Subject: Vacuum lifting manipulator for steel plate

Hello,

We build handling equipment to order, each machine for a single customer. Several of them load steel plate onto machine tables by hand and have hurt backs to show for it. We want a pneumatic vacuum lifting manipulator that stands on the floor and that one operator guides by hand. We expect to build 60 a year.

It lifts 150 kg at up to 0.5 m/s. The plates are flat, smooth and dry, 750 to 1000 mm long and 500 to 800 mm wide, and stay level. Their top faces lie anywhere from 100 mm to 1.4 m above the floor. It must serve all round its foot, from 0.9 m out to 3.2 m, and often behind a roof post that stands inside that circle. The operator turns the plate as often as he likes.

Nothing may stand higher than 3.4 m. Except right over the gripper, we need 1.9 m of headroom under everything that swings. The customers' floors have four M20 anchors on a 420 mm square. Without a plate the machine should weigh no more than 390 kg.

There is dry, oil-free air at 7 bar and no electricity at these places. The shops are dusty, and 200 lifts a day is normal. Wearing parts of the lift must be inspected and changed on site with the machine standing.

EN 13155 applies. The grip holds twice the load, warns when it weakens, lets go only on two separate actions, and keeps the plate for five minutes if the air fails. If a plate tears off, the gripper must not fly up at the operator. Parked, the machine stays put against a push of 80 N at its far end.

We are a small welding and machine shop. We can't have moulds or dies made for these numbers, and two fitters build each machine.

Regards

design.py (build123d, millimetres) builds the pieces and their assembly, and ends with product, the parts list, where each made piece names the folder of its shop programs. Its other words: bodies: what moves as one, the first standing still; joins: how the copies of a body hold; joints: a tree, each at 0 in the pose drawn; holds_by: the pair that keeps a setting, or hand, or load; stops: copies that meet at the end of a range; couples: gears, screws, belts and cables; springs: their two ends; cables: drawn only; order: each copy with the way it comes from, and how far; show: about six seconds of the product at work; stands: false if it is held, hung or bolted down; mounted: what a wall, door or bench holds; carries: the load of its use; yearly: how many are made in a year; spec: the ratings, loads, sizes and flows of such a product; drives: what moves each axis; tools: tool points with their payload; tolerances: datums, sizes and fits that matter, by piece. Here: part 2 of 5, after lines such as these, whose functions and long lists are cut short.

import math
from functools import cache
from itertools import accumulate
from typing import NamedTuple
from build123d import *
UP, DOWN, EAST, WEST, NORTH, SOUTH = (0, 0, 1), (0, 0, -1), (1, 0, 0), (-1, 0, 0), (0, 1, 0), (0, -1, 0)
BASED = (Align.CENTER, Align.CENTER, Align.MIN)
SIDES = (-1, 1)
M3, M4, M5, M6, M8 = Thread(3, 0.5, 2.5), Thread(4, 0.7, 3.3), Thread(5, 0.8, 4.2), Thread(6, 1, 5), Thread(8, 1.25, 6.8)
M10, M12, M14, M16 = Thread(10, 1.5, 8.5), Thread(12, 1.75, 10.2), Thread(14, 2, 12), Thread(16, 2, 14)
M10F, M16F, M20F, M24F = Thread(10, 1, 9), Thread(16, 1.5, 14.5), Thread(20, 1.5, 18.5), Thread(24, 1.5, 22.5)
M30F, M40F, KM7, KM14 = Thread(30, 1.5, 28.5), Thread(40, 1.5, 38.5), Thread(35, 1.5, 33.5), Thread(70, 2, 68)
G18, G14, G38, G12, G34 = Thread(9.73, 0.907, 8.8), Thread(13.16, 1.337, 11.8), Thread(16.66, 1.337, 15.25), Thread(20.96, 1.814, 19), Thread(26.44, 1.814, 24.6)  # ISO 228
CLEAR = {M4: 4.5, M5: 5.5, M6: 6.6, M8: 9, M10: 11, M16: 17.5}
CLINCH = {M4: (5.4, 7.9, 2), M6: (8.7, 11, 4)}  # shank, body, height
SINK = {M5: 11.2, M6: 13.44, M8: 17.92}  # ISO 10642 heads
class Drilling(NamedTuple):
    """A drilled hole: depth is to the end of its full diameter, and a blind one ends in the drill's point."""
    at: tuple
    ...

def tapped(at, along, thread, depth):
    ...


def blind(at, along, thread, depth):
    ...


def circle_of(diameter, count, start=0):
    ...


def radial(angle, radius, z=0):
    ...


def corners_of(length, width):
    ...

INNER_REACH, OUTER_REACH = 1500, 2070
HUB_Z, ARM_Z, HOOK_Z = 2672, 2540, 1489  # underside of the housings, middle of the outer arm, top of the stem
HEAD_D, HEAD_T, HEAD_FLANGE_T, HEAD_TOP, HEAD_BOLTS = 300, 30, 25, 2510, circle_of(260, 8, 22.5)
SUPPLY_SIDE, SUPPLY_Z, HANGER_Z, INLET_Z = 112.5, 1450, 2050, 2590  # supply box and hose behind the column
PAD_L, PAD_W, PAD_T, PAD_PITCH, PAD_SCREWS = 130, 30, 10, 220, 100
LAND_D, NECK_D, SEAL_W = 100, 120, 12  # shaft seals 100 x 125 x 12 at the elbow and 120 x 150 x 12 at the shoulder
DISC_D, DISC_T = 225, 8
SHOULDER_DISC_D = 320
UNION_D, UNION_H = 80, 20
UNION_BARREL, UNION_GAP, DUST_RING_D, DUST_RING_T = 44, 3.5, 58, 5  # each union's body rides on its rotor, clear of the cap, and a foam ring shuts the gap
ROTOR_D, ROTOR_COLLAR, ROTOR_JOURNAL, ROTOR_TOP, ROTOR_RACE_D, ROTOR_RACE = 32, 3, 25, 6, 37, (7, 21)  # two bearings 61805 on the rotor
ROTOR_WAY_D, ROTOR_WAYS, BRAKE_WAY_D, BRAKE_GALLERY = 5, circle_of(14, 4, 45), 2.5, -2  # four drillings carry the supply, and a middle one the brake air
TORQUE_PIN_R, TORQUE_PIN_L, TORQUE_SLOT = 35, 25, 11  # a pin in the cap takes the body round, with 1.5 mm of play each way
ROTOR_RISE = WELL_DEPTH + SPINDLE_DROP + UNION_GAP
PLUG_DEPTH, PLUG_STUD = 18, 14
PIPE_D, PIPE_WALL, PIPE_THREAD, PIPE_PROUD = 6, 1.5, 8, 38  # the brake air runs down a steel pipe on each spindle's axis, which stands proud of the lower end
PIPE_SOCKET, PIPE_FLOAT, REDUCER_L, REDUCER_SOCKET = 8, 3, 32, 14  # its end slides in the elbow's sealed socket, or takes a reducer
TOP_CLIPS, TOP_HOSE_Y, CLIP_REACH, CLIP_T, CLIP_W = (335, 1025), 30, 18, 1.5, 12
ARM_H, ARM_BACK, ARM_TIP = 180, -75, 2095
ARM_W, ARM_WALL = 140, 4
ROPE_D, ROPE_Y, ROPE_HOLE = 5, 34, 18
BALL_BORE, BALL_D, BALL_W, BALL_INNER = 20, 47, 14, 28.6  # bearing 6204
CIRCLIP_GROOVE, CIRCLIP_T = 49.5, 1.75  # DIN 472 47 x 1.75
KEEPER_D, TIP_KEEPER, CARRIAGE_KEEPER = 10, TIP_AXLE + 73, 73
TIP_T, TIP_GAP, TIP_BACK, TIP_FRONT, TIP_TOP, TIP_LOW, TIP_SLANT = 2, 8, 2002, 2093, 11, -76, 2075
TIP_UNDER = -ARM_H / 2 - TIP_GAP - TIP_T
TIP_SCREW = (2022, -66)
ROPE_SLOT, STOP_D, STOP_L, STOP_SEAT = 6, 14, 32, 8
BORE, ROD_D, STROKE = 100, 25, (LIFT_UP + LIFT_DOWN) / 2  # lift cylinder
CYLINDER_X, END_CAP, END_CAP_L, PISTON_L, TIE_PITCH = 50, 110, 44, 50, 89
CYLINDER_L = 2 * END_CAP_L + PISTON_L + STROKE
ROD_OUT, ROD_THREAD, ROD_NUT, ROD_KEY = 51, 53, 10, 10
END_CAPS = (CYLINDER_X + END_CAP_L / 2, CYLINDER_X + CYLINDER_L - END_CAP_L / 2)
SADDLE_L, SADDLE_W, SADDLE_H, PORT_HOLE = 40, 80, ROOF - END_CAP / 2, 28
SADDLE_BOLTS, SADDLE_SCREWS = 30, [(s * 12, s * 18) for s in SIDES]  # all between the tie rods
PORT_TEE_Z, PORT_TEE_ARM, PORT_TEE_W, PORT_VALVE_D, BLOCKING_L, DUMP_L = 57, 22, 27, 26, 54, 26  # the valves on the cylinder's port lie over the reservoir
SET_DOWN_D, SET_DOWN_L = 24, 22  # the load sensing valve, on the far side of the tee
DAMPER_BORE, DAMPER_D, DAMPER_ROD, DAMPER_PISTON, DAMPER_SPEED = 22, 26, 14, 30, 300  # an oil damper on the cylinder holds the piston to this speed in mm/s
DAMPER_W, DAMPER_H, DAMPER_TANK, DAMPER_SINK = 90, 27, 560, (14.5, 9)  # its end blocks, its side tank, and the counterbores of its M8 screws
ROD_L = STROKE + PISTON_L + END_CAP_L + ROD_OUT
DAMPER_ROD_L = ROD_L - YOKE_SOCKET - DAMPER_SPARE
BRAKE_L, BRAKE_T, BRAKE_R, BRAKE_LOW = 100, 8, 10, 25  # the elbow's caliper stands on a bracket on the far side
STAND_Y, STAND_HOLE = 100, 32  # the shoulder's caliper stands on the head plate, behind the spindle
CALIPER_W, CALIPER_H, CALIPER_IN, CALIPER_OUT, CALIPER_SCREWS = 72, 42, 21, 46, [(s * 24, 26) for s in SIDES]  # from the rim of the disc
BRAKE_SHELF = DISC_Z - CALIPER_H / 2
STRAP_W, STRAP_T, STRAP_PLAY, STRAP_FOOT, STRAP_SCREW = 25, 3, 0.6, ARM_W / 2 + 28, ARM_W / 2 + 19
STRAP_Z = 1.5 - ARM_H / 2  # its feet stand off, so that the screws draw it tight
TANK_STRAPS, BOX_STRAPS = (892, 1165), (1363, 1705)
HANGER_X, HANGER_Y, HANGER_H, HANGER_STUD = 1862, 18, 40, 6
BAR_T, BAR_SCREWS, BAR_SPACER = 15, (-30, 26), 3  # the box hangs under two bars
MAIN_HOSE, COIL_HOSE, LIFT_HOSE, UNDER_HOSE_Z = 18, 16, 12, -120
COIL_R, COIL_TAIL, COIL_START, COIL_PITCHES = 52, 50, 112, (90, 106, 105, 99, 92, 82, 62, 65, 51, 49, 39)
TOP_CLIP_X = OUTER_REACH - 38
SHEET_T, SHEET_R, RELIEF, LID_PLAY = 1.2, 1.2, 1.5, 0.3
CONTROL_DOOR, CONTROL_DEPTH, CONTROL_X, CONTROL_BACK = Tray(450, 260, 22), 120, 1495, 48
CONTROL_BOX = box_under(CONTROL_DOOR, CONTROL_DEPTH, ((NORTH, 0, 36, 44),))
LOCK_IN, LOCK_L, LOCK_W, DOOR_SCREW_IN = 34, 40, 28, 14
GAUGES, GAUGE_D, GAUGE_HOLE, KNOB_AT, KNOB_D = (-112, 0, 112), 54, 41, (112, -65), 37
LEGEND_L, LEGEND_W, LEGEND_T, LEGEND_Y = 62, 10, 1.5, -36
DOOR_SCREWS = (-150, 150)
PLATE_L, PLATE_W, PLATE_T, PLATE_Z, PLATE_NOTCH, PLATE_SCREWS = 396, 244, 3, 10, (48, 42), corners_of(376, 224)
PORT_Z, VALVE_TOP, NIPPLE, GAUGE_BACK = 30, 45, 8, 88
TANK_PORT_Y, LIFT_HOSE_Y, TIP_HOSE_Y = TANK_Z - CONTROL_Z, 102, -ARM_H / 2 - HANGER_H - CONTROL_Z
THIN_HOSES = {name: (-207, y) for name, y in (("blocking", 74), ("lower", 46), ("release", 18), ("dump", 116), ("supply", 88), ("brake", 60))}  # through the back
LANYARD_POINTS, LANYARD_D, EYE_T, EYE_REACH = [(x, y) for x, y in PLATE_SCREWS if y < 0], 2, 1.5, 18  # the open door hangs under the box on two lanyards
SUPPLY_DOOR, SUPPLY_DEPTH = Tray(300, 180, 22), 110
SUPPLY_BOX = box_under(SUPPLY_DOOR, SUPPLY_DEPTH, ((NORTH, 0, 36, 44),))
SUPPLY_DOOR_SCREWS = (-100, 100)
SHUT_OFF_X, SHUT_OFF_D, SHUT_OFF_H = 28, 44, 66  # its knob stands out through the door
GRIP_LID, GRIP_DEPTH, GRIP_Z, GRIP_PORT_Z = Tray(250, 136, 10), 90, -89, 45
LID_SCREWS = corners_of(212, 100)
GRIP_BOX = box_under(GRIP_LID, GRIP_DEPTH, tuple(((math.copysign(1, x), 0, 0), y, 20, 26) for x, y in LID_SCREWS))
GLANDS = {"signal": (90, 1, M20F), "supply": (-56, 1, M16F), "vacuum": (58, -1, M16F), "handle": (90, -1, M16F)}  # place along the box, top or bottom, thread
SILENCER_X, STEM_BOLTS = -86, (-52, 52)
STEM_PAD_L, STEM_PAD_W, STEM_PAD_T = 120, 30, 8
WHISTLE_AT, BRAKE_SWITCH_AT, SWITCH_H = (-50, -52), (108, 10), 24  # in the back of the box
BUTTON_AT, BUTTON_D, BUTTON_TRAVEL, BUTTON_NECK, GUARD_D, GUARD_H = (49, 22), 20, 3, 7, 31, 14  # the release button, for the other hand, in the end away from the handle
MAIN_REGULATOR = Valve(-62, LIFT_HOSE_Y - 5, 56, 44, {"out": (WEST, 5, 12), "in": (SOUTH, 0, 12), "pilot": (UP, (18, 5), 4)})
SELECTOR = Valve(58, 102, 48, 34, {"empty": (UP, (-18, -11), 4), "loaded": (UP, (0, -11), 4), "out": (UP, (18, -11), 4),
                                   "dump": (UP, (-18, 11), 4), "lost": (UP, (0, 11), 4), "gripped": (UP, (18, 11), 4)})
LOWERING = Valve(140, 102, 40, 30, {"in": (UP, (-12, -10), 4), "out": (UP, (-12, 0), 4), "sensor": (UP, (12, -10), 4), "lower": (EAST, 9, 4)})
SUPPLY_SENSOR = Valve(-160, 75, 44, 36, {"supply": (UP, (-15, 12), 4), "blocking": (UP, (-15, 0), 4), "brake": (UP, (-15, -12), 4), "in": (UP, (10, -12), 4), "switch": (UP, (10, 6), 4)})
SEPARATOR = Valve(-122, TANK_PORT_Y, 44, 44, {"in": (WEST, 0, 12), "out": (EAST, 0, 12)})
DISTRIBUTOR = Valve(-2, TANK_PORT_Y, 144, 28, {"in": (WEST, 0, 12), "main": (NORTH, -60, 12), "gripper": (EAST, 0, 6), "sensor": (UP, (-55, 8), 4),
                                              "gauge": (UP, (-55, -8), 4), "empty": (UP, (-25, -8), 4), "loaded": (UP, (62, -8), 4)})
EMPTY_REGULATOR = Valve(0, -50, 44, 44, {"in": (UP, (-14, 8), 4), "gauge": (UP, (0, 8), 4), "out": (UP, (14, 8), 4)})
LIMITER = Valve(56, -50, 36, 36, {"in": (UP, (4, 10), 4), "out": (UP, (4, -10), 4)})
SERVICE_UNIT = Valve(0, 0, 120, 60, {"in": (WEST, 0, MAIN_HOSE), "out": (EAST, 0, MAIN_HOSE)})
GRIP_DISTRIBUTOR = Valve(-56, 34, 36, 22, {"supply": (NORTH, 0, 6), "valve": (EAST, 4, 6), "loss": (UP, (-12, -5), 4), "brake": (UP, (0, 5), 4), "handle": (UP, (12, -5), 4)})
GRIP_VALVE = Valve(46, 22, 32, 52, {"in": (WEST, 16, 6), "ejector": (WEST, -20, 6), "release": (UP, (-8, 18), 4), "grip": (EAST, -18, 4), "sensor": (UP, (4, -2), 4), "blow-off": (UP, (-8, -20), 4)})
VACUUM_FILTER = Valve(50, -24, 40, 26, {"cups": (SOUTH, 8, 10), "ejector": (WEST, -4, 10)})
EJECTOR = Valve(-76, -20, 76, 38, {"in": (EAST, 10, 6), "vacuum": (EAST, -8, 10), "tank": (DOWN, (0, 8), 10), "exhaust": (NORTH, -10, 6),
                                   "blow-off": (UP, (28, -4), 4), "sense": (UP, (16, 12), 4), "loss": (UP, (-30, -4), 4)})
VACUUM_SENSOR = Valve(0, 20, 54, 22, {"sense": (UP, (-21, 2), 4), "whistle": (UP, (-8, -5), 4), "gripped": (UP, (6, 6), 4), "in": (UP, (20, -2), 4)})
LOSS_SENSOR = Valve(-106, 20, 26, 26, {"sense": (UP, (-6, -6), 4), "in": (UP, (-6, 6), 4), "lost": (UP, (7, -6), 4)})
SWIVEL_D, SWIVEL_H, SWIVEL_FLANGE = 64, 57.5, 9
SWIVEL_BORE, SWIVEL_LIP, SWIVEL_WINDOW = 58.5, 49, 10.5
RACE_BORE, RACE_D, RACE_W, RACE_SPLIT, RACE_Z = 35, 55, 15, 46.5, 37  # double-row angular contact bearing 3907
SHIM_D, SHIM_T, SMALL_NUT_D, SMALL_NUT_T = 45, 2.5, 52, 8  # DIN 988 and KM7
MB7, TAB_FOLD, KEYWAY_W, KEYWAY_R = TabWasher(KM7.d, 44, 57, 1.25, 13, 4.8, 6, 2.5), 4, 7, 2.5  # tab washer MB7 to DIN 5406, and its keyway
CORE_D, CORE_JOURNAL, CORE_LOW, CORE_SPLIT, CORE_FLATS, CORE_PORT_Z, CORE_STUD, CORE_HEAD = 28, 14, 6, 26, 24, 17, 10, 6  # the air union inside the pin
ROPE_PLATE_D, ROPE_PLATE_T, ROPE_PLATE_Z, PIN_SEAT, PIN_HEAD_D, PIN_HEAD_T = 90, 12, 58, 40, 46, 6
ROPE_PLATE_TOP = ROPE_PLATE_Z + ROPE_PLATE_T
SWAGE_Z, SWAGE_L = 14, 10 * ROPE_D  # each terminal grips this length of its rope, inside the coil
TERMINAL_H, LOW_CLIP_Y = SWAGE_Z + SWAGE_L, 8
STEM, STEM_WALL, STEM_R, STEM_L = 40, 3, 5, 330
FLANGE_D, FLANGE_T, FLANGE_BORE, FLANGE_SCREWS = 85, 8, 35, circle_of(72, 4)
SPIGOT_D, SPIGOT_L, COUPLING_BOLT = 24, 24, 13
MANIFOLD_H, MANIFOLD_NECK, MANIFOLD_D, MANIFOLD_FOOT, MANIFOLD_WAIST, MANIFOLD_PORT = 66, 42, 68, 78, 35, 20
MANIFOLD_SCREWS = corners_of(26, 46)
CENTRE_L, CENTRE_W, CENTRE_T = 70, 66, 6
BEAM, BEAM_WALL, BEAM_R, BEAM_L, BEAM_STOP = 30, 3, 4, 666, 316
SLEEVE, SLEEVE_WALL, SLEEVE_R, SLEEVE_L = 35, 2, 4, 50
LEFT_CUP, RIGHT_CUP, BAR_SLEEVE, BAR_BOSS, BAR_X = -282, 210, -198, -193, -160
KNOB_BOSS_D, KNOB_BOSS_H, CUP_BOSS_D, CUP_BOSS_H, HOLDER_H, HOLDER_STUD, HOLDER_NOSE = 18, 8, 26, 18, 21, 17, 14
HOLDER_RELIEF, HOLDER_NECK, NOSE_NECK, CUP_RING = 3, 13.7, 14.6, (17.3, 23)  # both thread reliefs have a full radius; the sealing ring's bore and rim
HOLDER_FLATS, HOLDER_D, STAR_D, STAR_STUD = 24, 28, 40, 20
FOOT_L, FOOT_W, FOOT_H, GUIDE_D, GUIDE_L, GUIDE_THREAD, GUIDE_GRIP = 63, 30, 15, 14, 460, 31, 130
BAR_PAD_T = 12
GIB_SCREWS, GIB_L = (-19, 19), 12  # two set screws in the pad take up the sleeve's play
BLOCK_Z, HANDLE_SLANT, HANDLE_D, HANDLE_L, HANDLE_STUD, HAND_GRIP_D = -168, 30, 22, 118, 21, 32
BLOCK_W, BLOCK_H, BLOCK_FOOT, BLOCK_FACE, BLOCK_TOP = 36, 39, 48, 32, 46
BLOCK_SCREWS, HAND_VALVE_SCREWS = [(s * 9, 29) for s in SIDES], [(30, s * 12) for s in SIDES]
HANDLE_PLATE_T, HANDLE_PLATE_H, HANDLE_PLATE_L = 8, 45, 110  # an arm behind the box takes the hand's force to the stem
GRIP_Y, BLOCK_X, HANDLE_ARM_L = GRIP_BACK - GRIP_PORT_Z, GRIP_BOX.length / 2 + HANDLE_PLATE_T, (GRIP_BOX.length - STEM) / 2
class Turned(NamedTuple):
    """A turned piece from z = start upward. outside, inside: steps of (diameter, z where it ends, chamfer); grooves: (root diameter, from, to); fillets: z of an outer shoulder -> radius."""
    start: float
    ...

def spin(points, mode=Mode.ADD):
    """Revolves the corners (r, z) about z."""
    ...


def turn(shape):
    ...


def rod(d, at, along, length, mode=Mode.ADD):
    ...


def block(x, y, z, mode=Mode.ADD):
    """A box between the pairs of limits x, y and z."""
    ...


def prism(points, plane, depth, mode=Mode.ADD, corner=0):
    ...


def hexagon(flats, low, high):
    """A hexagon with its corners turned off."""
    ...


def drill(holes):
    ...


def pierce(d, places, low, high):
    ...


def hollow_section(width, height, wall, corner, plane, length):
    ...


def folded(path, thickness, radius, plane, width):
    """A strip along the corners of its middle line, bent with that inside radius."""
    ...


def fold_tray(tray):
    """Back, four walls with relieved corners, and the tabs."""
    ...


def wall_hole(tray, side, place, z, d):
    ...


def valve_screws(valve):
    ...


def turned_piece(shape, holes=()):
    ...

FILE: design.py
def make_tip_bracket():
    """Two cheeks on the arm and a floor that the ropes pass and the coil hangs from."""
    half, floor = (ARM_W + TIP_T) / 2, TIP_UNDER + TIP_T / 2
    with BuildPart() as bracket:
        folded([(-half, TIP_TOP), (-half, floor), (half, floor), (half, TIP_TOP)], TIP_T, TIP_T, Plane.YZ.offset((TIP_BACK + TIP_FRONT) / 2 - OUTER_REACH), TIP_FRONT - TIP_BACK)
        slant = [(TIP_BACK - OUTER_REACH, TIP_LOW), (TIP_SLANT - OUTER_REACH, TIP_TOP), (TIP_BACK - OUTER_REACH, TIP_TOP)]
        prism(slant, Plane.XZ.offset(-ARM_W), 2 * ARM_W, Mode.SUBTRACT)
        for thread, (x, z) in ((M4, TIP_SCREW), (M5, (TIP_KEEPER, 0))):
            rod(CLEAR[thread], (x - OUTER_REACH, -ARM_W, z), NORTH, 2 * ARM_W, Mode.SUBTRACT)
        pierce(ROPE_HOLE, [(0, s * ROPE_Y) for s in SIDES], TIP_UNDER, TIP_UNDER + TIP_T)
        pierce(CLINCH[M6][0], [(TOP_CLIP_X - OUTER_REACH, COIL_R - CLIP_REACH)], TIP_UNDER, TIP_UNDER + TIP_T)
    return bracket.part


def shelf_holes(disc_d):
    return [tapped((x, disc_d / 2 + y, BRAKE_SHELF), DOWN, M8, BRAKE_T) for x, y in CALIPER_SCREWS]


def caliper_shelf(wall, foot, disc_d):
    """A wall, and a shelf folded outward under the caliper."""
    middle, shelf = wall + BRAKE_T / 2, BRAKE_SHELF - BRAKE_T / 2
    folded([(middle, foot), (middle, shelf), (disc_d / 2 + CALIPER_OUT - 2, shelf)], BRAKE_T, BRAKE_R, Plane.YZ, BRAKE_L)
    drill(shelf_holes(disc_d))


def make_brake_bracket():
    with BuildPart() as bracket:
        caliper_shelf(ARM_W / 2, BRAKE_LOW, DISC_D)
    return bracket.part


def make_brake_stand():
    with BuildPart() as stand:
        caliper_shelf(STAND_Y, HEAD_TOP - ARM_Z, SHOULDER_DISC_D)
        rod(STAND_HOLE, (0, STAND_Y, INLET_Z - ARM_Z), NORTH, BRAKE_T, Mode.SUBTRACT)
    return stand.part


STRAP_LEG = (ARM_W + STRAP_T) / 2 + STRAP_PLAY
STRAP_HOLES = [Drilling((0, s * STRAP_SCREW, STRAP_Z), UP, CLEAR[M6], STRAP_T) for s in SIDES]


def make_strap():
    leg, top, foot = STRAP_LEG, (ARM_H + STRAP_T) / 2, STRAP_Z + STRAP_T / 2
    with BuildPart() as strap:
        folded([(-STRAP_FOOT, foot), (-leg, foot), (-leg, top), (leg, top), (leg, foot), (STRAP_FOOT, foot)], STRAP_T, STRAP_T, Plane.YZ, STRAP_W)
        drill(STRAP_HOLES)
    return strap.part


BAR_HOLES = [*[tapped((0, s * STRAP_SCREW, 0), DOWN, M6, BAR_T) for s in SIDES], *[Drilling((0, y, 0), DOWN, CLEAR[M6], BAR_T, sink=SINK[M6] + 0.6) for y in BAR_SCREWS]]


@cache
def make_box_bar():
    with BuildPart() as bar:
        Box(STRAP_W, 2 * STRAP_FOOT, BAR_T, align=(Align.CENTER, Align.CENTER, Align.MAX))
        drill(BAR_HOLES)
    return bar.part


# ---------------------------------------------------------------- boxes

GROMMET_SMALL, GROMMET_LARGE = (9, 5), (24, 18.5)  # hole, bore
CONTROL_VALVES = (MAIN_REGULATOR, SELECTOR, LOWERING, SUPPLY_SENSOR, SEPARATOR, DISTRIBUTOR, EMPTY_REGULATOR, LIMITER)
GRIP_VALVES = (GRIP_VALVE, VACUUM_FILTER, EJECTOR, VACUUM_SENSOR, LOSS_SENSOR, GRIP_DISTRIBUTOR)
RESERVE_PORT = tuple(a + b for a, b in zip((EJECTOR.x, EJECTOR.y), EJECTOR.ports["tank"][1]))
HANG_POINTS = [(x - CONTROL_X, CONTROL_BACK - y) for x in BOX_STRAPS for y in BAR_SCREWS]
PAD_POINTS = corners_of(PAD_PITCH, PAD_SCREWS)
HANDLE_POINTS = [(BLOCK_Z + z - GRIP_Z, GRIP_PORT_Z - y) for y, z in BLOCK_SCREWS]


def lock_point(door):
    return 0, door.width / 2 - LOCK_IN


def door_fixings(box, door, screws):
    """Holes for the clinch nuts of the lock and of the two screws opposite."""
    pierce(CLINCH[M6][0], [lock_point(door)], box.height - SHEET_T, box.height)
    for x in screws:
        wall_hole(box, SOUTH, x, box.height + SHEET_T - DOOR_SCREW_IN, CLINCH[M4][0])


def fold_door(door, screws):
    fold_tray(door)
    pierce(CLEAR[M6], [lock_point(door)], 0, SHEET_T)
    for x in screws:
        wall_hole(door, SOUTH, x, DOOR_SCREW_IN, CLEAR[M4])


def make_control_box():
    with BuildPart() as box:
        fold_tray(CONTROL_BOX)
        door_fixings(CONTROL_BOX, CONTROL_DOOR, DOOR_SCREWS)
        pierce(7.1, PLATE_SCREWS, 0, SHEET_T)  # for M5 standoffs
        pierce(GROMMET_SMALL[0], THIN_HOSES.values(), 0, SHEET_T)
        wall_hole(CONTROL_BOX, WEST, LIFT_HOSE_Y, PORT_Z, GROMMET_LARGE[0])
        wall_hole(CONTROL_BOX, WEST, TANK_PORT_Y, CONTROL_BACK, GROMMET_LARGE[0])
        wall_hole(CONTROL_BOX, EAST, TIP_HOSE_Y, PORT_Z, GROMMET_LARGE[0])
        for x, z in HANG_POINTS:
            wall_hole(CONTROL_BOX, NORTH, x, z, CLINCH[M6][0])
    return box.part


def make_control_door():
    with BuildPart() as door:
        fold_door(CONTROL_DOOR, DOOR_SCREWS)
        pierce(GAUGE_HOLE, [(x, 0) for x in GAUGES], 0, SHEET_T)
        pierce(M24F.d + 0.5, [(-KNOB_AT[0], KNOB_AT[1])], 0, SHEET_T)
    return door.part


@cache
def make_legend_plate():
    with BuildPart() as plate:
        with BuildSketch():
            RectangleRounded(LEGEND_L, LEGEND_W, 1)
        extrude(amount=LEGEND_T)
    return plate.part


def make_mounting_plate():
    with BuildPart() as plate:
        with BuildSketch():
            RectangleRounded(PLATE_L, PLATE_W, 5)
            with Locations((0, PLATE_W / 2)):
                RectangleRounded(PLATE_NOTCH[0], 2 * PLATE_NOTCH[1], 3, mode=Mode.SUBTRACT)
            with Locations(*PLATE_SCREWS):
                Circle(CLEAR[M5] / 2, mode=Mode.SUBTRACT)
            with Locations(*[place for valve in CONTROL_VALVES for place in valve_screws(valve)]):
                Circle(CLEAR[M4] / 2, mode=Mode.SUBTRACT)
        extrude(amount=PLATE_T)
    return plate.part


def make_supply_box():
    with BuildPart() as box:
        fold_tray(SUPPLY_BOX)
        door_fixings(SUPPLY_BOX, SUPPLY_DOOR, SUPPLY_DOOR_SCREWS)
        pierce(CLEAR[M6], PAD_POINTS, 0, SHEET_T)
        pierce(CLEAR[M4], valve_screws(SERVICE_UNIT), 0, SHEET_T)
        wall_hole(SUPPLY_BOX, EAST, 0, PORT_Z, GROMMET_LARGE[0])
        wall_hole(SUPPLY_BOX, WEST, SERVICE_UNIT.y, PORT_Z, M24F.d + 0.5)
    return box.part


def make_supply_door():
    with BuildPart() as door:
        fold_door(SUPPLY_DOOR, SUPPLY_DOOR_SCREWS)
        pierce(SHUT_OFF_D + 4, [(-SHUT_OFF_X, 0)], 0, SHEET_T)
    return door.part


def make_gripper_box():
    with BuildPart() as box:
        fold_tray(GRIP_BOX)
        pierce(CLINCH[M4][0], LID_SCREWS, GRIP_BOX.height - SHEET_T, GRIP_BOX.height)
        pierce(CLEAR[M6], [(0, y) for y in STEM_BOLTS], 0, SHEET_T)
        pierce(CLEAR[M4], [place for valve in GRIP_VALVES for place in valve_screws(valve)], 0, SHEET_T)
        pierce(M10F.d + 0.5, [WHISTLE_AT, BRAKE_SWITCH_AT], 0, SHEET_T)
        pierce(16, [RESERVE_PORT], 0, SHEET_T)
        for x, s, thread in GLANDS.values():
            wall_hole(GRIP_BOX, (0, s, 0), x, GRIP_PORT_Z, thread.d + 0.5)
        wall_hole(GRIP_BOX, NORTH, SILENCER_X, GRIP_PORT_Z, M10F.d + 0.5)
        wall_hole(GRIP_BOX, WEST, *BUTTON_AT, M24F.d + 0.5)
        for y, z in HANDLE_POINTS:
            wall_hole(GRIP_BOX, EAST, y, z, CLEAR[M6])
    return box.part


def make_gripper_lid():
    with BuildPart() as lid:
        fold_tray(GRIP_LID)
        pierce(CLEAR[M4], LID_SCREWS, 0, SHEET_T)
    return lid.part


# ---------------------------------------------------------------- gripper

PIN_TOP, RACE_TOP, SMALL_NUT_Z = ROPE_PLATE_TOP + PIN_HEAD_T, RACE_Z + RACE_W, RACE_Z - SHIM_T - MB7.t - SMALL_NUT_T
PIN_END = math.floor(SMALL_NUT_Z) - 1
SWIVEL_PIN = Turned(PIN_END, [(RACE_BORE - 0.01, RACE_TOP, 1), (PIN_SEAT + 0.05, ROPE_PLATE_TOP, 0.5), (PIN_HEAD_D, PIN_TOP, 0.5)], [(M30F.core, PIN_TOP, 0.5)])
PIN_SOCKET = tapped((0, 0, PIN_TOP), DOWN, M30F, CORE_STUD + 4)
ROPE_PLATE = Turned(0, [(ROPE_PLATE_D, ROPE_PLATE_T, 1)], [(PIN_SEAT, ROPE_PLATE_T, 0.8)])
ROPE_PLATE_HOLES = [*[tapped((0, s * ROPE_Y, ROPE_PLATE_T), DOWN, M10, ROPE_PLATE_T) for s in SIDES], tapped((CLIP_REACH - COIL_R, LOW_CLIP_Y, ROPE_PLATE_T), DOWN, M6, ROPE_PLATE_T)]
SWIVEL = Turned(0, [(FLANGE_D, SWIVEL_FLANGE, 0.5), (SWIVEL_D, SWIVEL_H, 1.5)], [(SWIVEL_BORE, RACE_Z - 1, 0.5), (RACE_D - 0.02, RACE_TOP, 0.4), (SWIVEL_LIP, SWIVEL_H, 0.5)])
FEED_ANGLE, SIGNAL_ANGLES = 180, range(-120, 121, 60)
SWIVEL_HOLES = [*[tapped((x, y, 0), UP, M6, SWIVEL_FLANGE) for x, y in FLANGE_SCREWS],
                *[Drilling(radial(a, SWIVEL_D / 2, z), radial(a, -1), SWIVEL_WINDOW, (SWIVEL_D - SWIVEL_BORE) / 2 + 1)
                  for a, z in (*[(a, CORE_PORT_Z) for a in (FEED_ANGLE, *SIGNAL_ANGLES)], (90, SMALL_NUT_Z + SMALL_NUT_T / 2))]]


def make_swivel_pin():
    """Hollow, for the air union. Its head lies on the rope plate; a nut, set with a castellated tube key, holds the bearing, and a tab washer in the keyway locks it."""
    with BuildPart() as pin:
        turn(SWIVEL_PIN)
        drill([PIN_SOCKET])
        with BuildSketch(Plane.YZ):
            with Locations((0, PIN_END)):
                RectangleRounded(KEYWAY_W, 2 * (RACE_Z - PIN_END), KEYWAY_R)
        extrude(amount=RACE_BORE / 2, mode=Mode.SUBTRACT)
    return pin.part


def make_rope_plate():
    return turned_piece(ROPE_PLATE, ROPE_PLATE_HOLES)


def make_swivel_housing():
    """Hangs by its lip on the bearing's outer ring; the six fittings in its wall take the union's rotor round, and a seventh hole shows the nut's tab."""
    return turned_piece(SWIVEL, SWIVEL_HOLES)


def make_stem():
    with BuildPart() as stem:
        hollow_section(STEM, STEM, STEM_WALL, STEM_R, Plane.XY.offset(-FLANGE_T - STEM_L), STEM_L)
    return stem.part


STEM_PAD_HOLES = [tapped((0, y, STEM_PAD_T), DOWN, M6, STEM_PAD_T) for y in STEM_BOLTS]


@cache
def make_stem_pad():
    with BuildPart() as pad:
        Box(STEM_PAD_W, STEM_PAD_L, STEM_PAD_T, align=BASED)
        drill(STEM_PAD_HOLES)
    return pad.part


def make_handle_arm():
    with BuildPart() as arm:
        hollow_section(BEAM, BEAM, BEAM_WALL, BEAM_R, Plane.YZ, HANDLE_ARM_L)
    return arm.part


HANDLE_PLATE_HOLES = [Drilling((0, y, z), WEST, CLEAR[M6], HANDLE_PLATE_T) for y, z in BLOCK_SCREWS]


def make_handle_plate():
    with BuildPart() as plate:
        block((-HANDLE_PLATE_T, 0), (-BLOCK_W / 2, HANDLE_PLATE_L - BLOCK_W / 2), (0, HANDLE_PLATE_H))
        drill(HANDLE_PLATE_HOLES)
    return plate.part


@cache
def make_stem_flange():
    with BuildPart() as flange:
        with BuildSketch():
            Circle(FLANGE_D / 2)
            Circle(FLANGE_BORE / 2, mode=Mode.SUBTRACT)
            with Locations(*FLANGE_SCREWS):
                Circle(CLEAR[M6] / 2, mode=Mode.SUBTRACT)
        extrude(amount=FLANGE_T)
    return flange.part


COUPLING = Turned(-SPIGOT_L, [(SPIGOT_D - 0.1, 0, 1), (FLANGE_D, FLANGE_T, 0.5), (FLANGE_BORE - 0.4, FLANGE_T + 3, 0.5)])
COUPLING_HOLES = [*[tapped((x, y, FLANGE_T), DOWN, M6, FLANGE_T) for x, y in FLANGE_SCREWS], Drilling((0, -SPIGOT_D / 2, -COUPLING_BOLT), NORTH, 8.4, SPIGOT_D)]
MANIFOLD = Turned(0, [(MANIFOLD_FOOT, 8, 1), (MANIFOLD_D, MANIFOLD_WAIST, 3), (MANIFOLD_NECK, MANIFOLD_H, 1)])
SOCKET = Drilling((0, 0, MANIFOLD_H), DOWN, SPIGOT_D, SPIGOT_L + 2)
MANIFOLD_HOLES = [*[blind((x, y, 0), UP, M6, 12) for x, y in MANIFOLD_SCREWS],
                  Drilling((0, -MANIFOLD_NECK / 2, MANIFOLD_H - COUPLING_BOLT), NORTH, 8.4, MANIFOLD_NECK),
                  *[Drilling((x * MANIFOLD_D / 2, y * MANIFOLD_D / 2, MANIFOLD_PORT), (-x, -y, 0), G18.core, MANIFOLD_D / 2, G18, 9) for x, y, _ in (EAST, SOUTH, NORTH)]]


def make_coupling_plate():
    """Other grippers go on the same spigot, with one cross bolt."""
    return turned_piece(COUPLING, COUPLING_HOLES)


def make_vacuum_manifold():
    return turned_piece(MANIFOLD, [SOCKET, *MANIFOLD_HOLES])


def make_centre_plate():
    with BuildPart() as plate:
        with BuildSketch():
            RectangleRounded(CENTRE_L, CENTRE_W, 6)
            with Locations(*MANIFOLD_SCREWS):
                Circle(CLEAR[M6] / 2, mode=Mode.SUBTRACT)
        extrude(amount=CENTRE_T)
    return plate.part


BAR_PAD_THREADS = [(BAR_BOSS - BAR_SLEEVE, M8), *[(x, M6) for x in GIB_SCREWS]]
STOP_HOLES = [tapped((s * BEAM_STOP, 0, BEAM / 2), DOWN, M3, BEAM_WALL) for s in SIDES]
BEAM_HOLES = [*STOP_HOLES, Drilling((0, 0, -BEAM / 2), UP, CLEAR[M16], BEAM_WALL)]  # the tap of a boss runs out into the hole over it
SLEEVE_HOLES = [Drilling((0, 0, SLEEVE / 2), DOWN, CLEAR[M8], SLEEVE_WALL), Drilling((0, 0, -SLEEVE / 2), UP, CLEAR[M16], SLEEVE_WALL)]
BAR_SLEEVE_HOLES = [Drilling((0, -SLEEVE / 2, 0), NORTH, CLEAR[M8], SLEEVE_WALL),
                    *[Drilling((x, 0, SLEEVE / 2), DOWN, CLEAR[thread], SLEEVE_WALL) for x, thread in BAR_PAD_THREADS]]


def make_beam():
    with BuildPart() as beam:
        hollow_section(BEAM, BEAM, BEAM_WALL, BEAM_R, Plane.YZ.offset(-BEAM_L / 2), BEAM_L)
        drill(BEAM_HOLES)
    return beam.part


def drilled_sleeve(holes):
    with BuildPart() as sleeve:
        hollow_section(SLEEVE, SLEEVE, SLEEVE_WALL, SLEEVE_R, Plane.YZ.offset(-SLEEVE_L / 2), SLEEVE_L)
        drill(holes)
    return sleeve.part


def make_sleeve():
    return drilled_sleeve(SLEEVE_HOLES)


def make_bar_sleeve():
    """Its knob clamps it from the side; the gib screws, set to slide, keep the bar from rocking."""
    return drilled_sleeve(BAR_SLEEVE_HOLES)


KNOB_BOSS, KNOB_BOSS_HOLE = Turned(0, [(KNOB_BOSS_D, KNOB_BOSS_H, 0.5)]), tapped((0, 0, KNOB_BOSS_H), DOWN, M8, KNOB_BOSS_H)
CUP_BOSS, CUP_BOSS_HOLE = Turned(0, [(CUP_BOSS_D, CUP_BOSS_H, 0.5)]), tapped((0, 0, 0), UP, M16F, CUP_BOSS_H)._replace(sink=M16F.d + 1)
HOLDER = Turned(-HOLDER_NOSE, [(G38.d, 0, 0.9), (HOLDER_D, HOLDER_H, 2.2), (M16F.d, HOLDER_H + HOLDER_STUD, 1.2)])
HOLDER_RELIEFS = [(NOSE_NECK, -HOLDER_RELIEF / 2), (HOLDER_NECK, HOLDER_H + HOLDER_RELIEF / 2)]  # root diameter, middle
HOLDER_BORE = Drilling((0, 0, -HOLDER_NOSE), UP, 6, HOLDER_NOSE + HOLDER_H / 2 + 2, blind=True)
HOLDER_PORT = Drilling((0, HOLDER_FLATS / 2, HOLDER_H / 2), SOUTH, G18.core, HOLDER_FLATS / 2 - 2, G18, 8, blind=True)


def make_knob_boss():
    return turned_piece(KNOB_BOSS, [KNOB_BOSS_HOLE])


@cache
def make_cup_boss():
    return turned_piece(CUP_BOSS, [CUP_BOSS_HOLE])


@cache
def make_cup_holder():
    """Turned from hexagon bar, and tightened on its shoulder to 70 N m with thread lock; wherever its port stops, a swivelling elbow turns to the hose.
    The shoulder stays shut to 90 N m, and the cup peels at 32."""
    with BuildPart() as holder:
        turn(HOLDER)
        with BuildSketch(Plane.XZ):
            for root, z in HOLDER_RELIEFS:
                with Locations((root / 2 + HOLDER_RELIEF, z)):
                    SlotOverall(2 * HOLDER_RELIEF, HOLDER_RELIEF)
        revolve(axis=Axis.Z, mode=Mode.SUBTRACT)
        with BuildSketch(Plane.XY.offset(HOLDER.start)):
            RegularPolygon(HOLDER_FLATS / 2, 6, major_radius=False)
        extrude(amount=HOLDER_NOSE + HOLDER_H + HOLDER_STUD, mode=Mode.INTERSECT)
        drill([HOLDER_BORE, HOLDER_PORT])
    return holder.part


FOOT_SPAN = BAR_X - BAR_BOSS
FOOT_HOLES = [Drilling((-FOOT_SPAN / 2, 0, FOOT_H), DOWN, CLEAR[M8], FOOT_H), tapped((FOOT_SPAN / 2, 0, FOOT_H), DOWN, M14, FOOT_H)]
BAR_PAD_HOLES = [tapped((x, 0, BAR_PAD_T), DOWN, thread, BAR_PAD_T) for x, thread in BAR_PAD_THREADS]


def make_bar_pad():
    with BuildPart() as pad:
        Box(SLEEVE_L, FOOT_W, BAR_PAD_T, align=BASED)
        drill(BAR_PAD_HOLES)
    return pad.part


def make_bar_foot():
    with BuildPart() as foot:
        Box(FOOT_L, FOOT_W, FOOT_H, align=BASED)
        drill(FOOT_HOLES)
    return foot.part


GUIDE_ROD = Turned(0, [(GUIDE_D, GUIDE_L, 1.4)])


def make_guide_bar():
    """The operator's second hand steadies the sheet by it."""
    return turned_piece(GUIDE_ROD)


SLANT = Vector(math.cos(math.radians(HANDLE_SLANT)), 0, -math.sin(math.radians(HANDLE_SLANT)))
FACE_UP = Vector(-SLANT.Z, 0, SLANT.X)
HANDLE_ROOT, FACE_TOP = (Vector(BLOCK_FOOT, 0, 0) + FACE_UP * h for h in (BLOCK_FACE / 2, BLOCK_FACE))
BLOCK_OUTLINE = [(0, 0), (BLOCK_FOOT, 0), (FACE_TOP.X, FACE_TOP.Z), (BLOCK_TOP, BLOCK_H), (0, BLOCK_H)]
BLOCK_HOLES = [*[blind((0, y, z), EAST, M6, 13) for y, z in BLOCK_SCREWS], *[Drilling((x, y, BLOCK_H), DOWN, CLEAR[M4], BLOCK_H) for x, y in HAND_VALVE_SCREWS],
               blind(tuple(HANDLE_ROOT), tuple(-SLANT), M12, HANDLE_STUD + 3)]
HANDLE = Turned(-HANDLE_STUD, [(M12.d, 0, 1.2), (HANDLE_D, HANDLE_L, 1)], grooves=[(9.6, -3, 0)])


def make_handle_block():
    with BuildPart() as holder:
        with BuildSketch(Plane.XZ):
            Polygon(*BLOCK_OUTLINE, align=None)
        extrude(amount=BLOCK_W / 2, both=True)
        drill(BLOCK_HOLES)
    return holder.part


def make_handle_bar():
    """Screwed into its block with thread lock."""
    return turned_piece(HANDLE)


# ---------------------------------------------------------------- bought parts

def shank(d, length, top=0):
    tip = min(0.6, 0.12 * d)
    spin([(0, -length), (d / 2 - tip, -length), (d / 2, tip - length), (d / 2, top), (0, top)])


def socket(key, top, depth):
    prism(circle_of(key / math.cos(math.pi / 6), 6), Plane.XY.offset(top - depth), depth, Mode.SUBTRACT)


CAP_HEADS = {3: (5.5, 2.5), 4: (7, 3), 5: (8.5, 4), 6: (10, 5), 8: (13, 6), 16: (24, 14)}  # ISO 4762 head and key


@cache
def make_cap_screw(d, length):
    head, key = CAP_HEADS[d]
    with BuildPart() as screw:
        shank(d, length)
        spin([(0, 0), (head / 2, 0), (head / 2, 0.9 * d), (head / 2 - 0.09 * d, d), (0, d)])
        socket(key, d, 0.55 * d)
    return screw.part


@cache
def make_button_screw(d, length):
    head, key = {4: (7.6, 2.5), 5: (9.5, 3), 6: (10.5, 4), 10: (17.5, 6)}[d]
    with BuildPart() as screw:
        shank(d, length)
        with BuildSketch(Plane.XZ):
            with BuildLine():
                Polyline((0.65 * key, 0.55 * d), (0, 0.55 * d), (0, 0), (head / 2, 0), (head / 2, 0.08 * d))
                RadiusArc((head / 2, 0.08 * d), (0.65 * key, 0.55 * d), -0.55 * head)
            make_face()
        revolve(axis=Axis.Z)
        socket(key, 0.55 * d, 0.33 * d)
    return screw.part


@cache
def make_sunk_screw(thread, length):
    with BuildPart() as screw:
        shank(thread.d, length)
        spin([(0, -SINK[thread] / 2), (SINK[thread] / 2, 0), (0, 0)])
        socket({M5: 3, M6: 4, M8: 5}[thread], 0, 0.44 * thread.d)
    return screw.part


@cache
def make_set_screw(d, length):
    with BuildPart() as screw:
        shank(d, length)
        socket(d / 2, 0, 0.6 * d)
    return screw.part

FLATS = {5: 8, 8: 13, 10: 16, 14: 21, 16: 24, 20: 30, 24: 30}


@cache
def make_hex_bolt(d, length, head):
    with BuildPart() as bolt:
        shank(d, length)
        hexagon(FLATS[d], 0, head)
    return bolt.part


@cache
def make_nut(d, height, insert=0):
    with BuildPart() as nut:
        hexagon(FLATS[d], 0, height)
        if insert:
            spin([(0, height), (0.47 * FLATS[d], height), (0.4 * FLATS[d], height + insert), (0, height + insert)])
        pierce(d, [(0, 0)], 0, height + insert)
    return nut.part


@cache
def make_ring(bore, outside, height):
    return turned_piece(Turned(0, [(outside, height, 0)], [(bore, height, 0)]))


def make_clinch_nut(thread):
    neck, body, height = CLINCH[thread]
    return turned_piece(Turned(-0.9, [(neck, 0, 0), (body, height, 0)], [(thread.d, height, 0)]))


@cache
def make_slotted_nut(thread, outside, height):
    with BuildPart() as nut:
        turn(Turned(0, [(outside, height, height / 12)], [(thread.d, height, 0)]))
        with PolarLocations(outside / 2, 4):
            Box(0.08 * outside + 1, 0.06 * outside + 2, height, align=BASED, mode=Mode.SUBTRACT)
    return nut.part


@cache
def make_tab_washer(size, nut_d):
    """Its key lies in the shaft's keyway, and one tab is folded into a slot of the nut once that is set."""
    fold = nut_d / 2 - size.t
    with BuildPart() as washer:
        with BuildSketch():
            with PolarLocations(size.d / 2, size.tabs):
                Rectangle(size.d - size.ring + 2, size.tab_w)
            Circle(size.d / 2, mode=Mode.INTERSECT)
            Circle(size.ring / 2)
            Circle(size.bore / 2 + 0.1, mode=Mode.SUBTRACT)
            with Locations((size.bore / 2, 0)):
                Rectangle(2 * size.key_in, size.key_w)
        extrude(amount=size.t)
        block((fold, size.d), (-size.tab_w, size.tab_w), (0, size.t), Mode.SUBTRACT)
        block((fold - size.t, fold), (-size.tab_w / 2, size.tab_w / 2), (-TAB_FOLD, 0))
    return washer.part


@cache
def make_taper_cone(bearing):
    """With its rollers; the back face is at z = 0."""
    bore, rib, roller, corner, top = bearing.bore / 2, bearing.d / 2 - 10.5, bearing.d / 2 - 4.5, bearing.corner, bearing.width - 1
    with BuildPart() as cone:
        spin([(bore + corner, 0), (rib, 0), (roller, 3), (roller, bearing.width - bearing.cup), (rib, top), (bore + corner, top), (bore, top - corner), (bore, corner)])
    return cone.part


@cache
def make_taper_cup(bearing):
    rim, front, back = bearing.d / 2, bearing.width - bearing.cup, bearing.width
    with BuildPart() as cup:
        spin([(rim - 4.45, front), (rim, front), (rim, back - 1.5), (rim - 1.5, back), (rim - 10.45, back), (rim - 10.45, back - 1)])
    return cup.part


def make_shaft_seal(land, seat):
    lip, rim = land / 2, seat / 2
    with BuildPart() as seal:
        spin([(lip + 1, 0), (rim, 0), (rim, SEAL_W), (rim - 3, SEAL_W), (rim - 3, 3), (lip + 4, 3), (lip + 4, SEAL_W - 2), (lip + 1, SEAL_W - 2), (lip - 0.3, SEAL_W - 4)])
    return seal.part


def nipple(tip, way, tube):
    back = tuple(-v for v in way)
    rod(tube + 4, tip, back, NIPPLE)
    rod(tube, tip, back, NIPPLE - 2, Mode.SUBTRACT)


UNION_PORT = (1 - UNION_D / 2 - NIPPLE, 0, UNION_H / 2)
PIPE_HOLE = Drilling((0, 0, -PLUG_STUD), UP, BRAKE_WAY_D, PLUG_STUD + ROTOR_RISE + BRAKE_GALLERY + 2, M6, PIPE_THREAD)
UNDER_BRANCH = (0, -17, 14)
UNDER_PORTS = {name: (tuple(Vector(UNDER_BRANCH) + Vector(side) * (6 + NIPPLE)), side) for name, side in (("in", EAST), ("out", SOUTH))}


def rotor_steps(play, drop=0):
    """The rotor's journal and bearings, or with play the room for them."""
    low, high = ROTOR_RACE
    return [(ROTOR_JOURNAL + 2 * play, low - play - drop, 0), (ROTOR_RACE_D + 2 * play, high + play - drop, 0)]


@cache
def make_union_rotor():
    """With its bearings. A pin key through the body's port tightens it, until its collar and face seal seat on the spindle."""
    with BuildPart() as rotor:
        turn(Turned(-PLUG_STUD, [(G34.d, 0, 1), (ROTOR_D, ROTOR_COLLAR, 0.5), *rotor_steps(0), (ROTOR_JOURNAL, ROTOR_RISE + ROTOR_TOP, 0.5)]))
        pierce(ROTOR_WAY_D, ROTOR_WAYS, -PLUG_STUD, ROTOR_RISE + ROTOR_TOP)
        drill([PIPE_HOLE])
        rod(BRAKE_WAY_D - 0.2, (0, 0, ROTOR_RISE + BRAKE_GALLERY), EAST, ROTOR_JOURNAL, Mode.SUBTRACT)
    return rotor.part


@cache
def make_union_body():
    port_floor, gallery = UNION_H - 12, ROTOR_JOURNAL / 2 + 2 * BRAKE_WAY_D
    with BuildPart() as body:
        turn(Turned(ROTOR_COLLAR + 1 - ROTOR_RISE, [(UNION_BARREL, 0, 1), (UNION_D, UNION_H, 1.5)],
                    [*rotor_steps(0.05, ROTOR_RISE), (ROTOR_JOURNAL + 0.1, port_floor, 0), (G12.d, UNION_H, 0)], inner_grooves=[(2 * gallery, BRAKE_GALLERY - 1.5, BRAKE_GALLERY + 1.5)]))
        with BuildSketch():
            with Locations((0, -UNION_D / 2)):
                SlotCenterToCenter(UNION_D - 2 * TORQUE_PIN_R, TORQUE_SLOT, rotation=90)
        extrude(amount=UNION_H, mode=Mode.SUBTRACT)
        nipple(UNION_PORT, WEST, 4)
        rod(BRAKE_WAY_D - 0.2, UNION_PORT, EAST, 2 - gallery - UNION_PORT[0], Mode.SUBTRACT)
        pierce(BRAKE_WAY_D, [(2 - gallery, 0)], BRAKE_GALLERY, UNION_PORT[2] + 2)
    return body.part


@cache
def make_torque_pin():
    with BuildPart() as pin:
        turn(Turned(-M8.d, [(M8.d, TORQUE_PIN_L - M8.d, 0.6)]))
        block((-M8.d, M8.d), (-0.6, 0.6), (TORQUE_PIN_L - M8.d - 2.5, TORQUE_PIN_L), Mode.SUBTRACT)
    return pin.part


def make_plug():
    """Bored through: it is screwed in over the brake pipe."""
    with BuildPart() as plug:
        shank(G34.d, PLUG_STUD)
        hexagon(27, 0, 8)
        hexagon(14, 8, 22)
        pierce(PIPE_D, [(0, 0)], -PLUG_STUD, 22)
    return plug.part


def make_pipe_reducer():
    end = REDUCER_L - REDUCER_SOCKET
    with BuildPart() as reducer:
        turn(Turned(-REDUCER_SOCKET, [(PIPE_D + 4, end, 1)]))
        hexagon(12, -REDUCER_SOCKET, -3)
        hexagon(12, 0, 6)
        pierce(BRAKE_WAY_D, [(0, 0)], 0, end)
        drill([Drilling((0, 0, -REDUCER_SOCKET), UP, PIPE_D, REDUCER_SOCKET), Drilling((0, 0, end), DOWN, 4, 12)])
    return reducer.part


@cache
def make_elbow(thread, stud, rise, reach, tube, neck=0):
    """A screw-in elbow: the stud points down from z = 0, and the hose leaves along +x. neck: the length under its hexagon."""
    body = max(tube, 9)
    with BuildPart() as elbow:
        shank(thread.d, stud)
        hexagon(max(thread.d, body) + 1, neck, neck + 5)
        rod(body, (0, 0, 0), UP, rise + body / 2)
        rod(body - 1, (0, 0, rise), EAST, reach / 2)
        rod(tube + 4, (reach * 0.45, 0, rise), EAST, reach * 0.55)
        rod(tube / 2, (0, 0, -stud), UP, stud + rise + tube / 4 + 0.5, Mode.SUBTRACT)
        rod(tube / 2 - 0.5, (0, 0, rise), EAST, reach, Mode.SUBTRACT)
        rod(tube, (reach, 0, rise), WEST, 4, Mode.SUBTRACT)
    return elbow.part


def make_under_elbow():
    """The supply passes round the brake pipe, whose end turns and slides in a sealed socket past the hose's branch; from there the brake air is teed off."""
    thread, stud, rise, reach, tube = UNDER_ELBOW
    floor, (_, branch, level) = PIPE_PROUD + PIPE_FLOAT, UNDER_BRANCH
    with BuildPart() as elbow:
        turn(Turned(-stud, [(thread.d, 0, 0.6), (tube + 4, rise + tube / 2, 1), (PIPE_D + 8, floor + 2, 0.5)]))
        hexagon(32, 0, 6)
        rod(tube - 3, (0, 0, rise), EAST, reach / 2)
        rod(tube + 4, (reach * 0.45, 0, rise), EAST, reach * 0.55)
        block((-6, 6), (branch - 6, 0), (level - 6, floor + 2))
        for tip, way in UNDER_PORTS.values():
            nipple(tip, way, 4)
            rod(BRAKE_WAY_D - 0.2, UNDER_BRANCH, way, 6 + NIPPLE, Mode.SUBTRACT)
        pierce(tube - 2, [(0, 0)], -stud, PIPE_PROUD - PIPE_SOCKET)
        drill([Drilling((0, 0, PIPE_PROUD - PIPE_SOCKET), UP, PIPE_D + 0.1, PIPE_SOCKET + PIPE_FLOAT, sink=PIPE_D + 2),
               Drilling((0, 0, rise), EAST, 10, reach), Drilling((reach, 0, rise), WEST, tube, 4),
               Drilling((0, 0, floor - PIPE_FLOAT / 2), SOUTH, BRAKE_WAY_D - 0.2, -branch), Drilling((0, branch, floor), DOWN, BRAKE_WAY_D, floor - level + 2)])
    return elbow.part


PORT_TEE_HOLES = [Drilling((s * PORT_TEE_ARM, 0, PORT_TEE_Z), (-s, 0, 0), 10, PORT_TEE_ARM, G38, 12) for s in SIDES]
PORT_TEE_SENSE = Drilling((0, -PORT_TEE_W / 2, PORT_TEE_Z), NORTH, 4, PORT_TEE_W / 2, G18, 7)


def make_port_tee():
    """Its square body lies under the arm, and takes the spanner."""
    with BuildPart() as tee:
        turn(Turned(-12, [(G12.d, 0, 0.6), (PORT_HOLE - 4, PORT_TEE_Z, 0.5)]))
        block((-PORT_TEE_ARM, PORT_TEE_ARM), (-PORT_TEE_W / 2, PORT_TEE_W / 2), (PORT_TEE_Z - PORT_VALVE_D / 2, PORT_TEE_Z + PORT_VALVE_D / 2))
        pierce(12, [(0, 0)], -12, PORT_TEE_Z + 6)
        drill([*PORT_TEE_HOLES, PORT_TEE_SENSE])
    return tee.part


def pilot_port(length):
    return PORT_VALVE_D / 2 + NIPPLE - 1, 0, length - 9


def port_valve(length):
    """A screw-in valve, with its pilot toward +x."""
    turn(Turned(-10, [(G38.d, 0, 0.6), (20, 8, 0), (PORT_VALVE_D, length, 1)]))
    hexagon(22, 0, 8)
    nipple(pilot_port(length), EAST, 4)


def make_blocking_valve():
    with BuildPart() as valve:
        port_valve(BLOCKING_L)
        nipple((0, 0, BLOCKING_L + NIPPLE), UP, LIFT_HOSE)
    return valve.part


def make_dump_valve():
    with BuildPart() as valve:
        port_valve(DUMP_L)
        rod(18, (0, 0, DUMP_L), UP, 10)
    return valve.part


SET_DOWN_PORTS = {name: (x, 0, SET_DOWN_L + NIPPLE) for name, x in (("lower", 6), ("release", -6))}


def make_load_sensing_valve():
    """It reads the cylinder through its own stud. Its two tubes carry only the lever's air, so a cut one can't let a load go."""
    with BuildPart() as valve:
        turn(Turned(-6, [(G18.d, 0, 0.5), (12, 6, 0), (SET_DOWN_D, SET_DOWN_L, 1)]))
        hexagon(17, 0, 6)
        for tip in SET_DOWN_PORTS.values():
            nipple(tip, UP, 4)
    return valve.part


@cache
def make_fitting(thread, stud, length, tube):
    return turned_piece(Turned(-stud, [(thread.d, 0, 0.5), (max(tube + 5, thread.d + 3), length, 1)], [(min(thread.d / 2, tube - 1), length - 5, 0), (tube, length, 0)]))


TEE_Z, TEE_ARM = 16, 24


def make_tee():
    with BuildPart() as tee:
        turn(Turned(-7, [(G18.d, 0, 0.5), (13, TEE_Z, 0.5)]))
        rod(15, (-TEE_ARM, 0, TEE_Z), EAST, 2 * TEE_ARM)
        rod(10, (-TEE_ARM, 0, TEE_Z), EAST, 2 * TEE_ARM, Mode.SUBTRACT)
        pierce(5, [(0, 0)], -7, TEE_Z)
    return tee.part


@cache
def make_clip(tube):
    """A P-clip: its screw at the origin, the hose along x."""
    centre = (-CLIP_W / 2, CLIP_REACH, tube / 2 + CLIP_T)
    with BuildPart() as clip:
        block((-CLIP_W / 2, CLIP_W / 2), (-7, CLIP_REACH), (0, CLIP_T))
        rod(tube + 2 * CLIP_T - 0.2, centre, EAST, CLIP_W)
        rod(tube, centre, EAST, CLIP_W, Mode.SUBTRACT)
        pierce(6.4, [(0, 0)], 0, CLIP_T)
    return clip.part


def make_hanger():
    with BuildPart() as hanger:
        turn(Turned(-HANGER_STUD, [(M4.d, 0, 0.5), (14, 4, 0.5), (7, 10, 0), (16, 18, 3), (7, HANGER_H - 5, 0)]))
        rod(MAIN_HOSE + 5, (-6, 0, HANGER_H), EAST, 12)
        rod(MAIN_HOSE + 0.5, (-6, 0, HANGER_H), EAST, 12, Mode.SUBTRACT)
    return hanger.part


def make_grommet(hole, bore):
    """Its inner lip is a cone, which leads it through the hole."""
    neck, lip, tip = hole / 2, min(1.5, hole / 12), SHEET_T + 2
    with BuildPart() as grommet:
        spin([(bore / 2, -2), (neck + 1.2, -2), (neck + 2, -1.2), (neck + 2, 0), (neck, 0), (neck, SHEET_T), (neck + lip, SHEET_T), (neck - lip, tip), (bore / 2, tip)])
    return grommet.part


GLAND_H, GLAND_STUD = 26, 11


@cache
def make_gland(thread, tube):
    with BuildPart() as gland:
        turn(Turned(-GLAND_STUD, [(thread.d, 0, 0.6), (thread.d + 2, GLAND_H, 3)]))
        hexagon(thread.d + 4, 0, 4)
        pierce(tube + 0.2, [(0, 0)], -GLAND_STUD, GLAND_H)
    return gland.part


def make_silencer():
    with BuildPart() as silencer:
        turn(Turned(-GLAND_STUD, [(M10F.d, 0, 0.6), (12, 16, 1), (7, 28, 2)]))
        hexagon(14, 0, 4)
        pierce(6, [(0, 0)], -GLAND_STUD, 12)
    return silencer.part


def make_whistle():
    with BuildPart() as whistle:
        turn(Turned(-GLAND_STUD, [(M10F.d, 0, 0.6), (12, 24, 1)]))
        hexagon(14, 0, 4)
        pierce(4, [(0, 0)], -GLAND_STUD, 20)
        block((1, 6), (-6, 6), (9, 12), Mode.SUBTRACT)
    return whistle.part


SWITCH_PORTS = {name: (0, y, -SHEET_T - SWITCH_H - NIPPLE) for name, y in (("in", -7), ("brake", 7))}


def make_brake_switch():
    with BuildPart() as switch:
        block((-11, 11), (-13, 13), (-SHEET_T - SWITCH_H, -SHEET_T))
        turn(Turned(-SHEET_T, [(M10F.d, 8, 0.6)]))
        rod(4, (0, 0, 6), (0, 1, 7), 20)
        for tip in SWITCH_PORTS.values():
            nipple(tip, DOWN, 4)
    return switch.part


BUTTON_PORTS = {name: (x, 0, -SHEET_T - SWITCH_H - NIPPLE) for name, x in (("in", -7), ("out", 7))}


def make_release_valve():
    with BuildPart() as valve:
        block((-14, 14), (-14, 14), (-SHEET_T - SWITCH_H, -SHEET_T))
        turn(Turned(-SHEET_T, [(M24F.d, BUTTON_NECK, 0.5)]))
        pierce(BUTTON_D + 0.1, [(0, 0)], -SWITCH_H / 2 - BUTTON_TRAVEL, BUTTON_NECK)
        for tip in BUTTON_PORTS.values():
            nipple(tip, DOWN, 4)
    return valve.part


def make_release_button():
    """It lies under the rim of its guard, where no knock presses it."""
    return turned_piece(Turned(-SWITCH_H / 2, [(BUTTON_D, GUARD_H - 1, 1)]))


def make_button_guard():
    return turned_piece(Turned(0, [(GUARD_D, GUARD_H, 0.8)], [(M24F.d, BUTTON_NECK, 0), (GUARD_D - 5, GUARD_H, 0.5)]))


@cache
def make_lanyard_eye():
    """Its hole passes the foot of a weld stud; the lanyard leaves along +y."""
    with BuildPart() as eye:
        rod(12, (0, 0, 0), UP, EYE_T)
        block((-1.5, 1.5), (0, EYE_REACH / 2 + 1), (0, EYE_T))
        rod(2 * LANYARD_D - 0.2, (0, EYE_REACH, LANYARD_D), SOUTH, EYE_REACH / 2)
        rod(LANYARD_D, (0, EYE_REACH, LANYARD_D), SOUTH, EYE_REACH / 2 - 2, Mode.SUBTRACT)
        pierce(CLEAR[M6], [(0, 0)], 0, EYE_T)
    return eye.part


@cache
def make_weld_stud():
    return turned_piece(Turned(0, [(M5.d + 1.5, 1, 0), (M5.d, 10, 0.5)]))


DAMPER_SCREWS = [(cap - CYLINDER_X, s * SADDLE_BOLTS) for cap in END_CAPS for s in SIDES]
END_CAP_HOLES = [*[blind((cap - CYLINDER_X, s * SADDLE_BOLTS, -END_CAP / 2), UP, M10, 18) for cap in END_CAPS for s in SIDES],
                 *[blind((cap - CYLINDER_X + x, y, -END_CAP / 2), UP, M5, 12) for cap in END_CAPS for x, y in SADDLE_SCREWS],
                 *[blind((x, y, END_CAP / 2), DOWN, M8, 15) for x, y in DAMPER_SCREWS]]
LIFT_PORT = Drilling((END_CAPS[1] - CYLINDER_X, 0, -END_CAP / 2), UP, 12, 27, G12, 14)


def make_cylinder_barrel():
    with BuildPart() as barrel:
        rod(BORE + 6, (0, 0, 0), EAST, CYLINDER_L)
        for x in (0, CYLINDER_L - END_CAP_L):
            prism([(y, z) for y, z in circle_of(END_CAP * math.sqrt(2), 4, 45)], Plane.YZ.offset(x), END_CAP_L, corner=8)
        for y, z in corners_of(TIE_PITCH, TIE_PITCH):
            rod(10, (END_CAP_L, y, z), EAST, CYLINDER_L - 2 * END_CAP_L)
        rod(46, (CYLINDER_L, 0, 0), EAST, 30)
        rod(BORE, (END_CAP_L, 0, 0), EAST, STROKE + PISTON_L, Mode.SUBTRACT)
        rod(ROD_D + 0.06, (CYLINDER_L - END_CAP_L, 0, 0), EAST, END_CAP_L + 30, Mode.SUBTRACT)
        drill([*END_CAP_HOLES, LIFT_PORT])
        rod(12, (LIFT_PORT.at[0] + 7, 0, -34), WEST, END_CAP_L, Mode.SUBTRACT)
        rod(12, (0, 0, 34), EAST, END_CAP_L, Mode.SUBTRACT)  # the idle side breathes here
    return barrel.part


def make_piston_rod():
    """A key in its end screws it through the yoke into the crosshead."""
    with BuildPart() as piston:
        turn(Turned(0, [(BORE - 0.1, PISTON_L, 1), (ROD_D, ROD_L, 0.5), (M20F.d, ROD_L + ROD_THREAD, 1)]))
        socket(ROD_KEY, ROD_L + ROD_THREAD, ROD_KEY)
    return piston.part


DAMPER_ROD_HOLE = blind((0, 0, DAMPER_ROD_L), DOWN, M8, 19)


def make_damper_barrel():
    """Its end blocks lie on the cylinder's end caps. The side tank takes the oil that the rod displaces; the oil ways of its two flow regulators aren't drawn."""
    with BuildPart() as barrel:
        rod(DAMPER_D, (0, 0, 0), EAST, CYLINDER_L)
        for x, side in ((END_CAP_L, EAST), (CYLINDER_L - END_CAP_L, WEST)):
            block((x, x - side[0] * END_CAP_L), (-DAMPER_W / 2, DAMPER_W / 2), (-DAMPER_H / 2, DAMPER_H / 2))
            rod(18, (x, -SADDLE_BOLTS - 5, 0), side, 30)
        rod(10, (0, -DAMPER_D / 2 - 6, 0), EAST, CYLINDER_L)
        rod(DAMPER_D, (END_CAP_L, SADDLE_BOLTS, 0), EAST, DAMPER_TANK)
        rod(DAMPER_BORE, (END_CAP_L, 0, 0), EAST, STROKE + PISTON_L, Mode.SUBTRACT)
        rod(DAMPER_ROD + 0.06, (CYLINDER_L - END_CAP_L, 0, 0), EAST, END_CAP_L, Mode.SUBTRACT)
        pierce(CLEAR[M8], DAMPER_SCREWS, -DAMPER_H / 2, DAMPER_H / 2)
        drill([Drilling((x, y, DAMPER_H / 2), DOWN, *DAMPER_SINK) for x, y in DAMPER_SCREWS])
    return barrel.part


def make_damper_rod():
    """A lost load pushes it in with 4.2 kN at most; right out, it buckles at 11."""
    return turned_piece(Turned(0, [(DAMPER_BORE - 0.1, DAMPER_PISTON, 1), (DAMPER_ROD, DAMPER_ROD_L, 0.3)]), [DAMPER_ROD_HOLE])


@cache
def make_bearing_inner():
    return turned_piece(Turned(0, [(BALL_INNER, BALL_W, 0)], [(BALL_BORE, BALL_W, 0.5)]))


@cache
def make_bearing_outer():
    return turned_piece(Turned(0, [(BALL_D, BALL_W, 0.5)], [(BALL_INNER + 0.1, BALL_W, 0)]))


@cache
def make_circlip():
    with BuildPart() as clip:
        turn(Turned(0, [(CIRCLIP_GROOVE, CIRCLIP_T, 0)], [(CIRCLIP_GROOVE - 8, CIRCLIP_T, 0)]))
        block((0, CIRCLIP_GROOVE), (-5, 5), (0, CIRCLIP_T), Mode.SUBTRACT)
    return clip.part


@cache
def make_rope_stop():
    return turned_piece(Turned(0, [(STOP_D, STOP_L, 0.8)], [(ROPE_D, STOP_L, 0)]))


@cache
def make_rope_terminal():
    with BuildPart() as terminal:
        turn(Turned(-ROPE_PLATE_T, [(M10.d, 8, 0.6), (8, TERMINAL_H, 1)]))
        for s in SIDES:
            block((-5, 5), (s * 3.5, s * 5), (9, 14), Mode.SUBTRACT)
        pierce(ROPE_D, [(0, 0)], SWAGE_Z, TERMINAL_H)
    return terminal.part
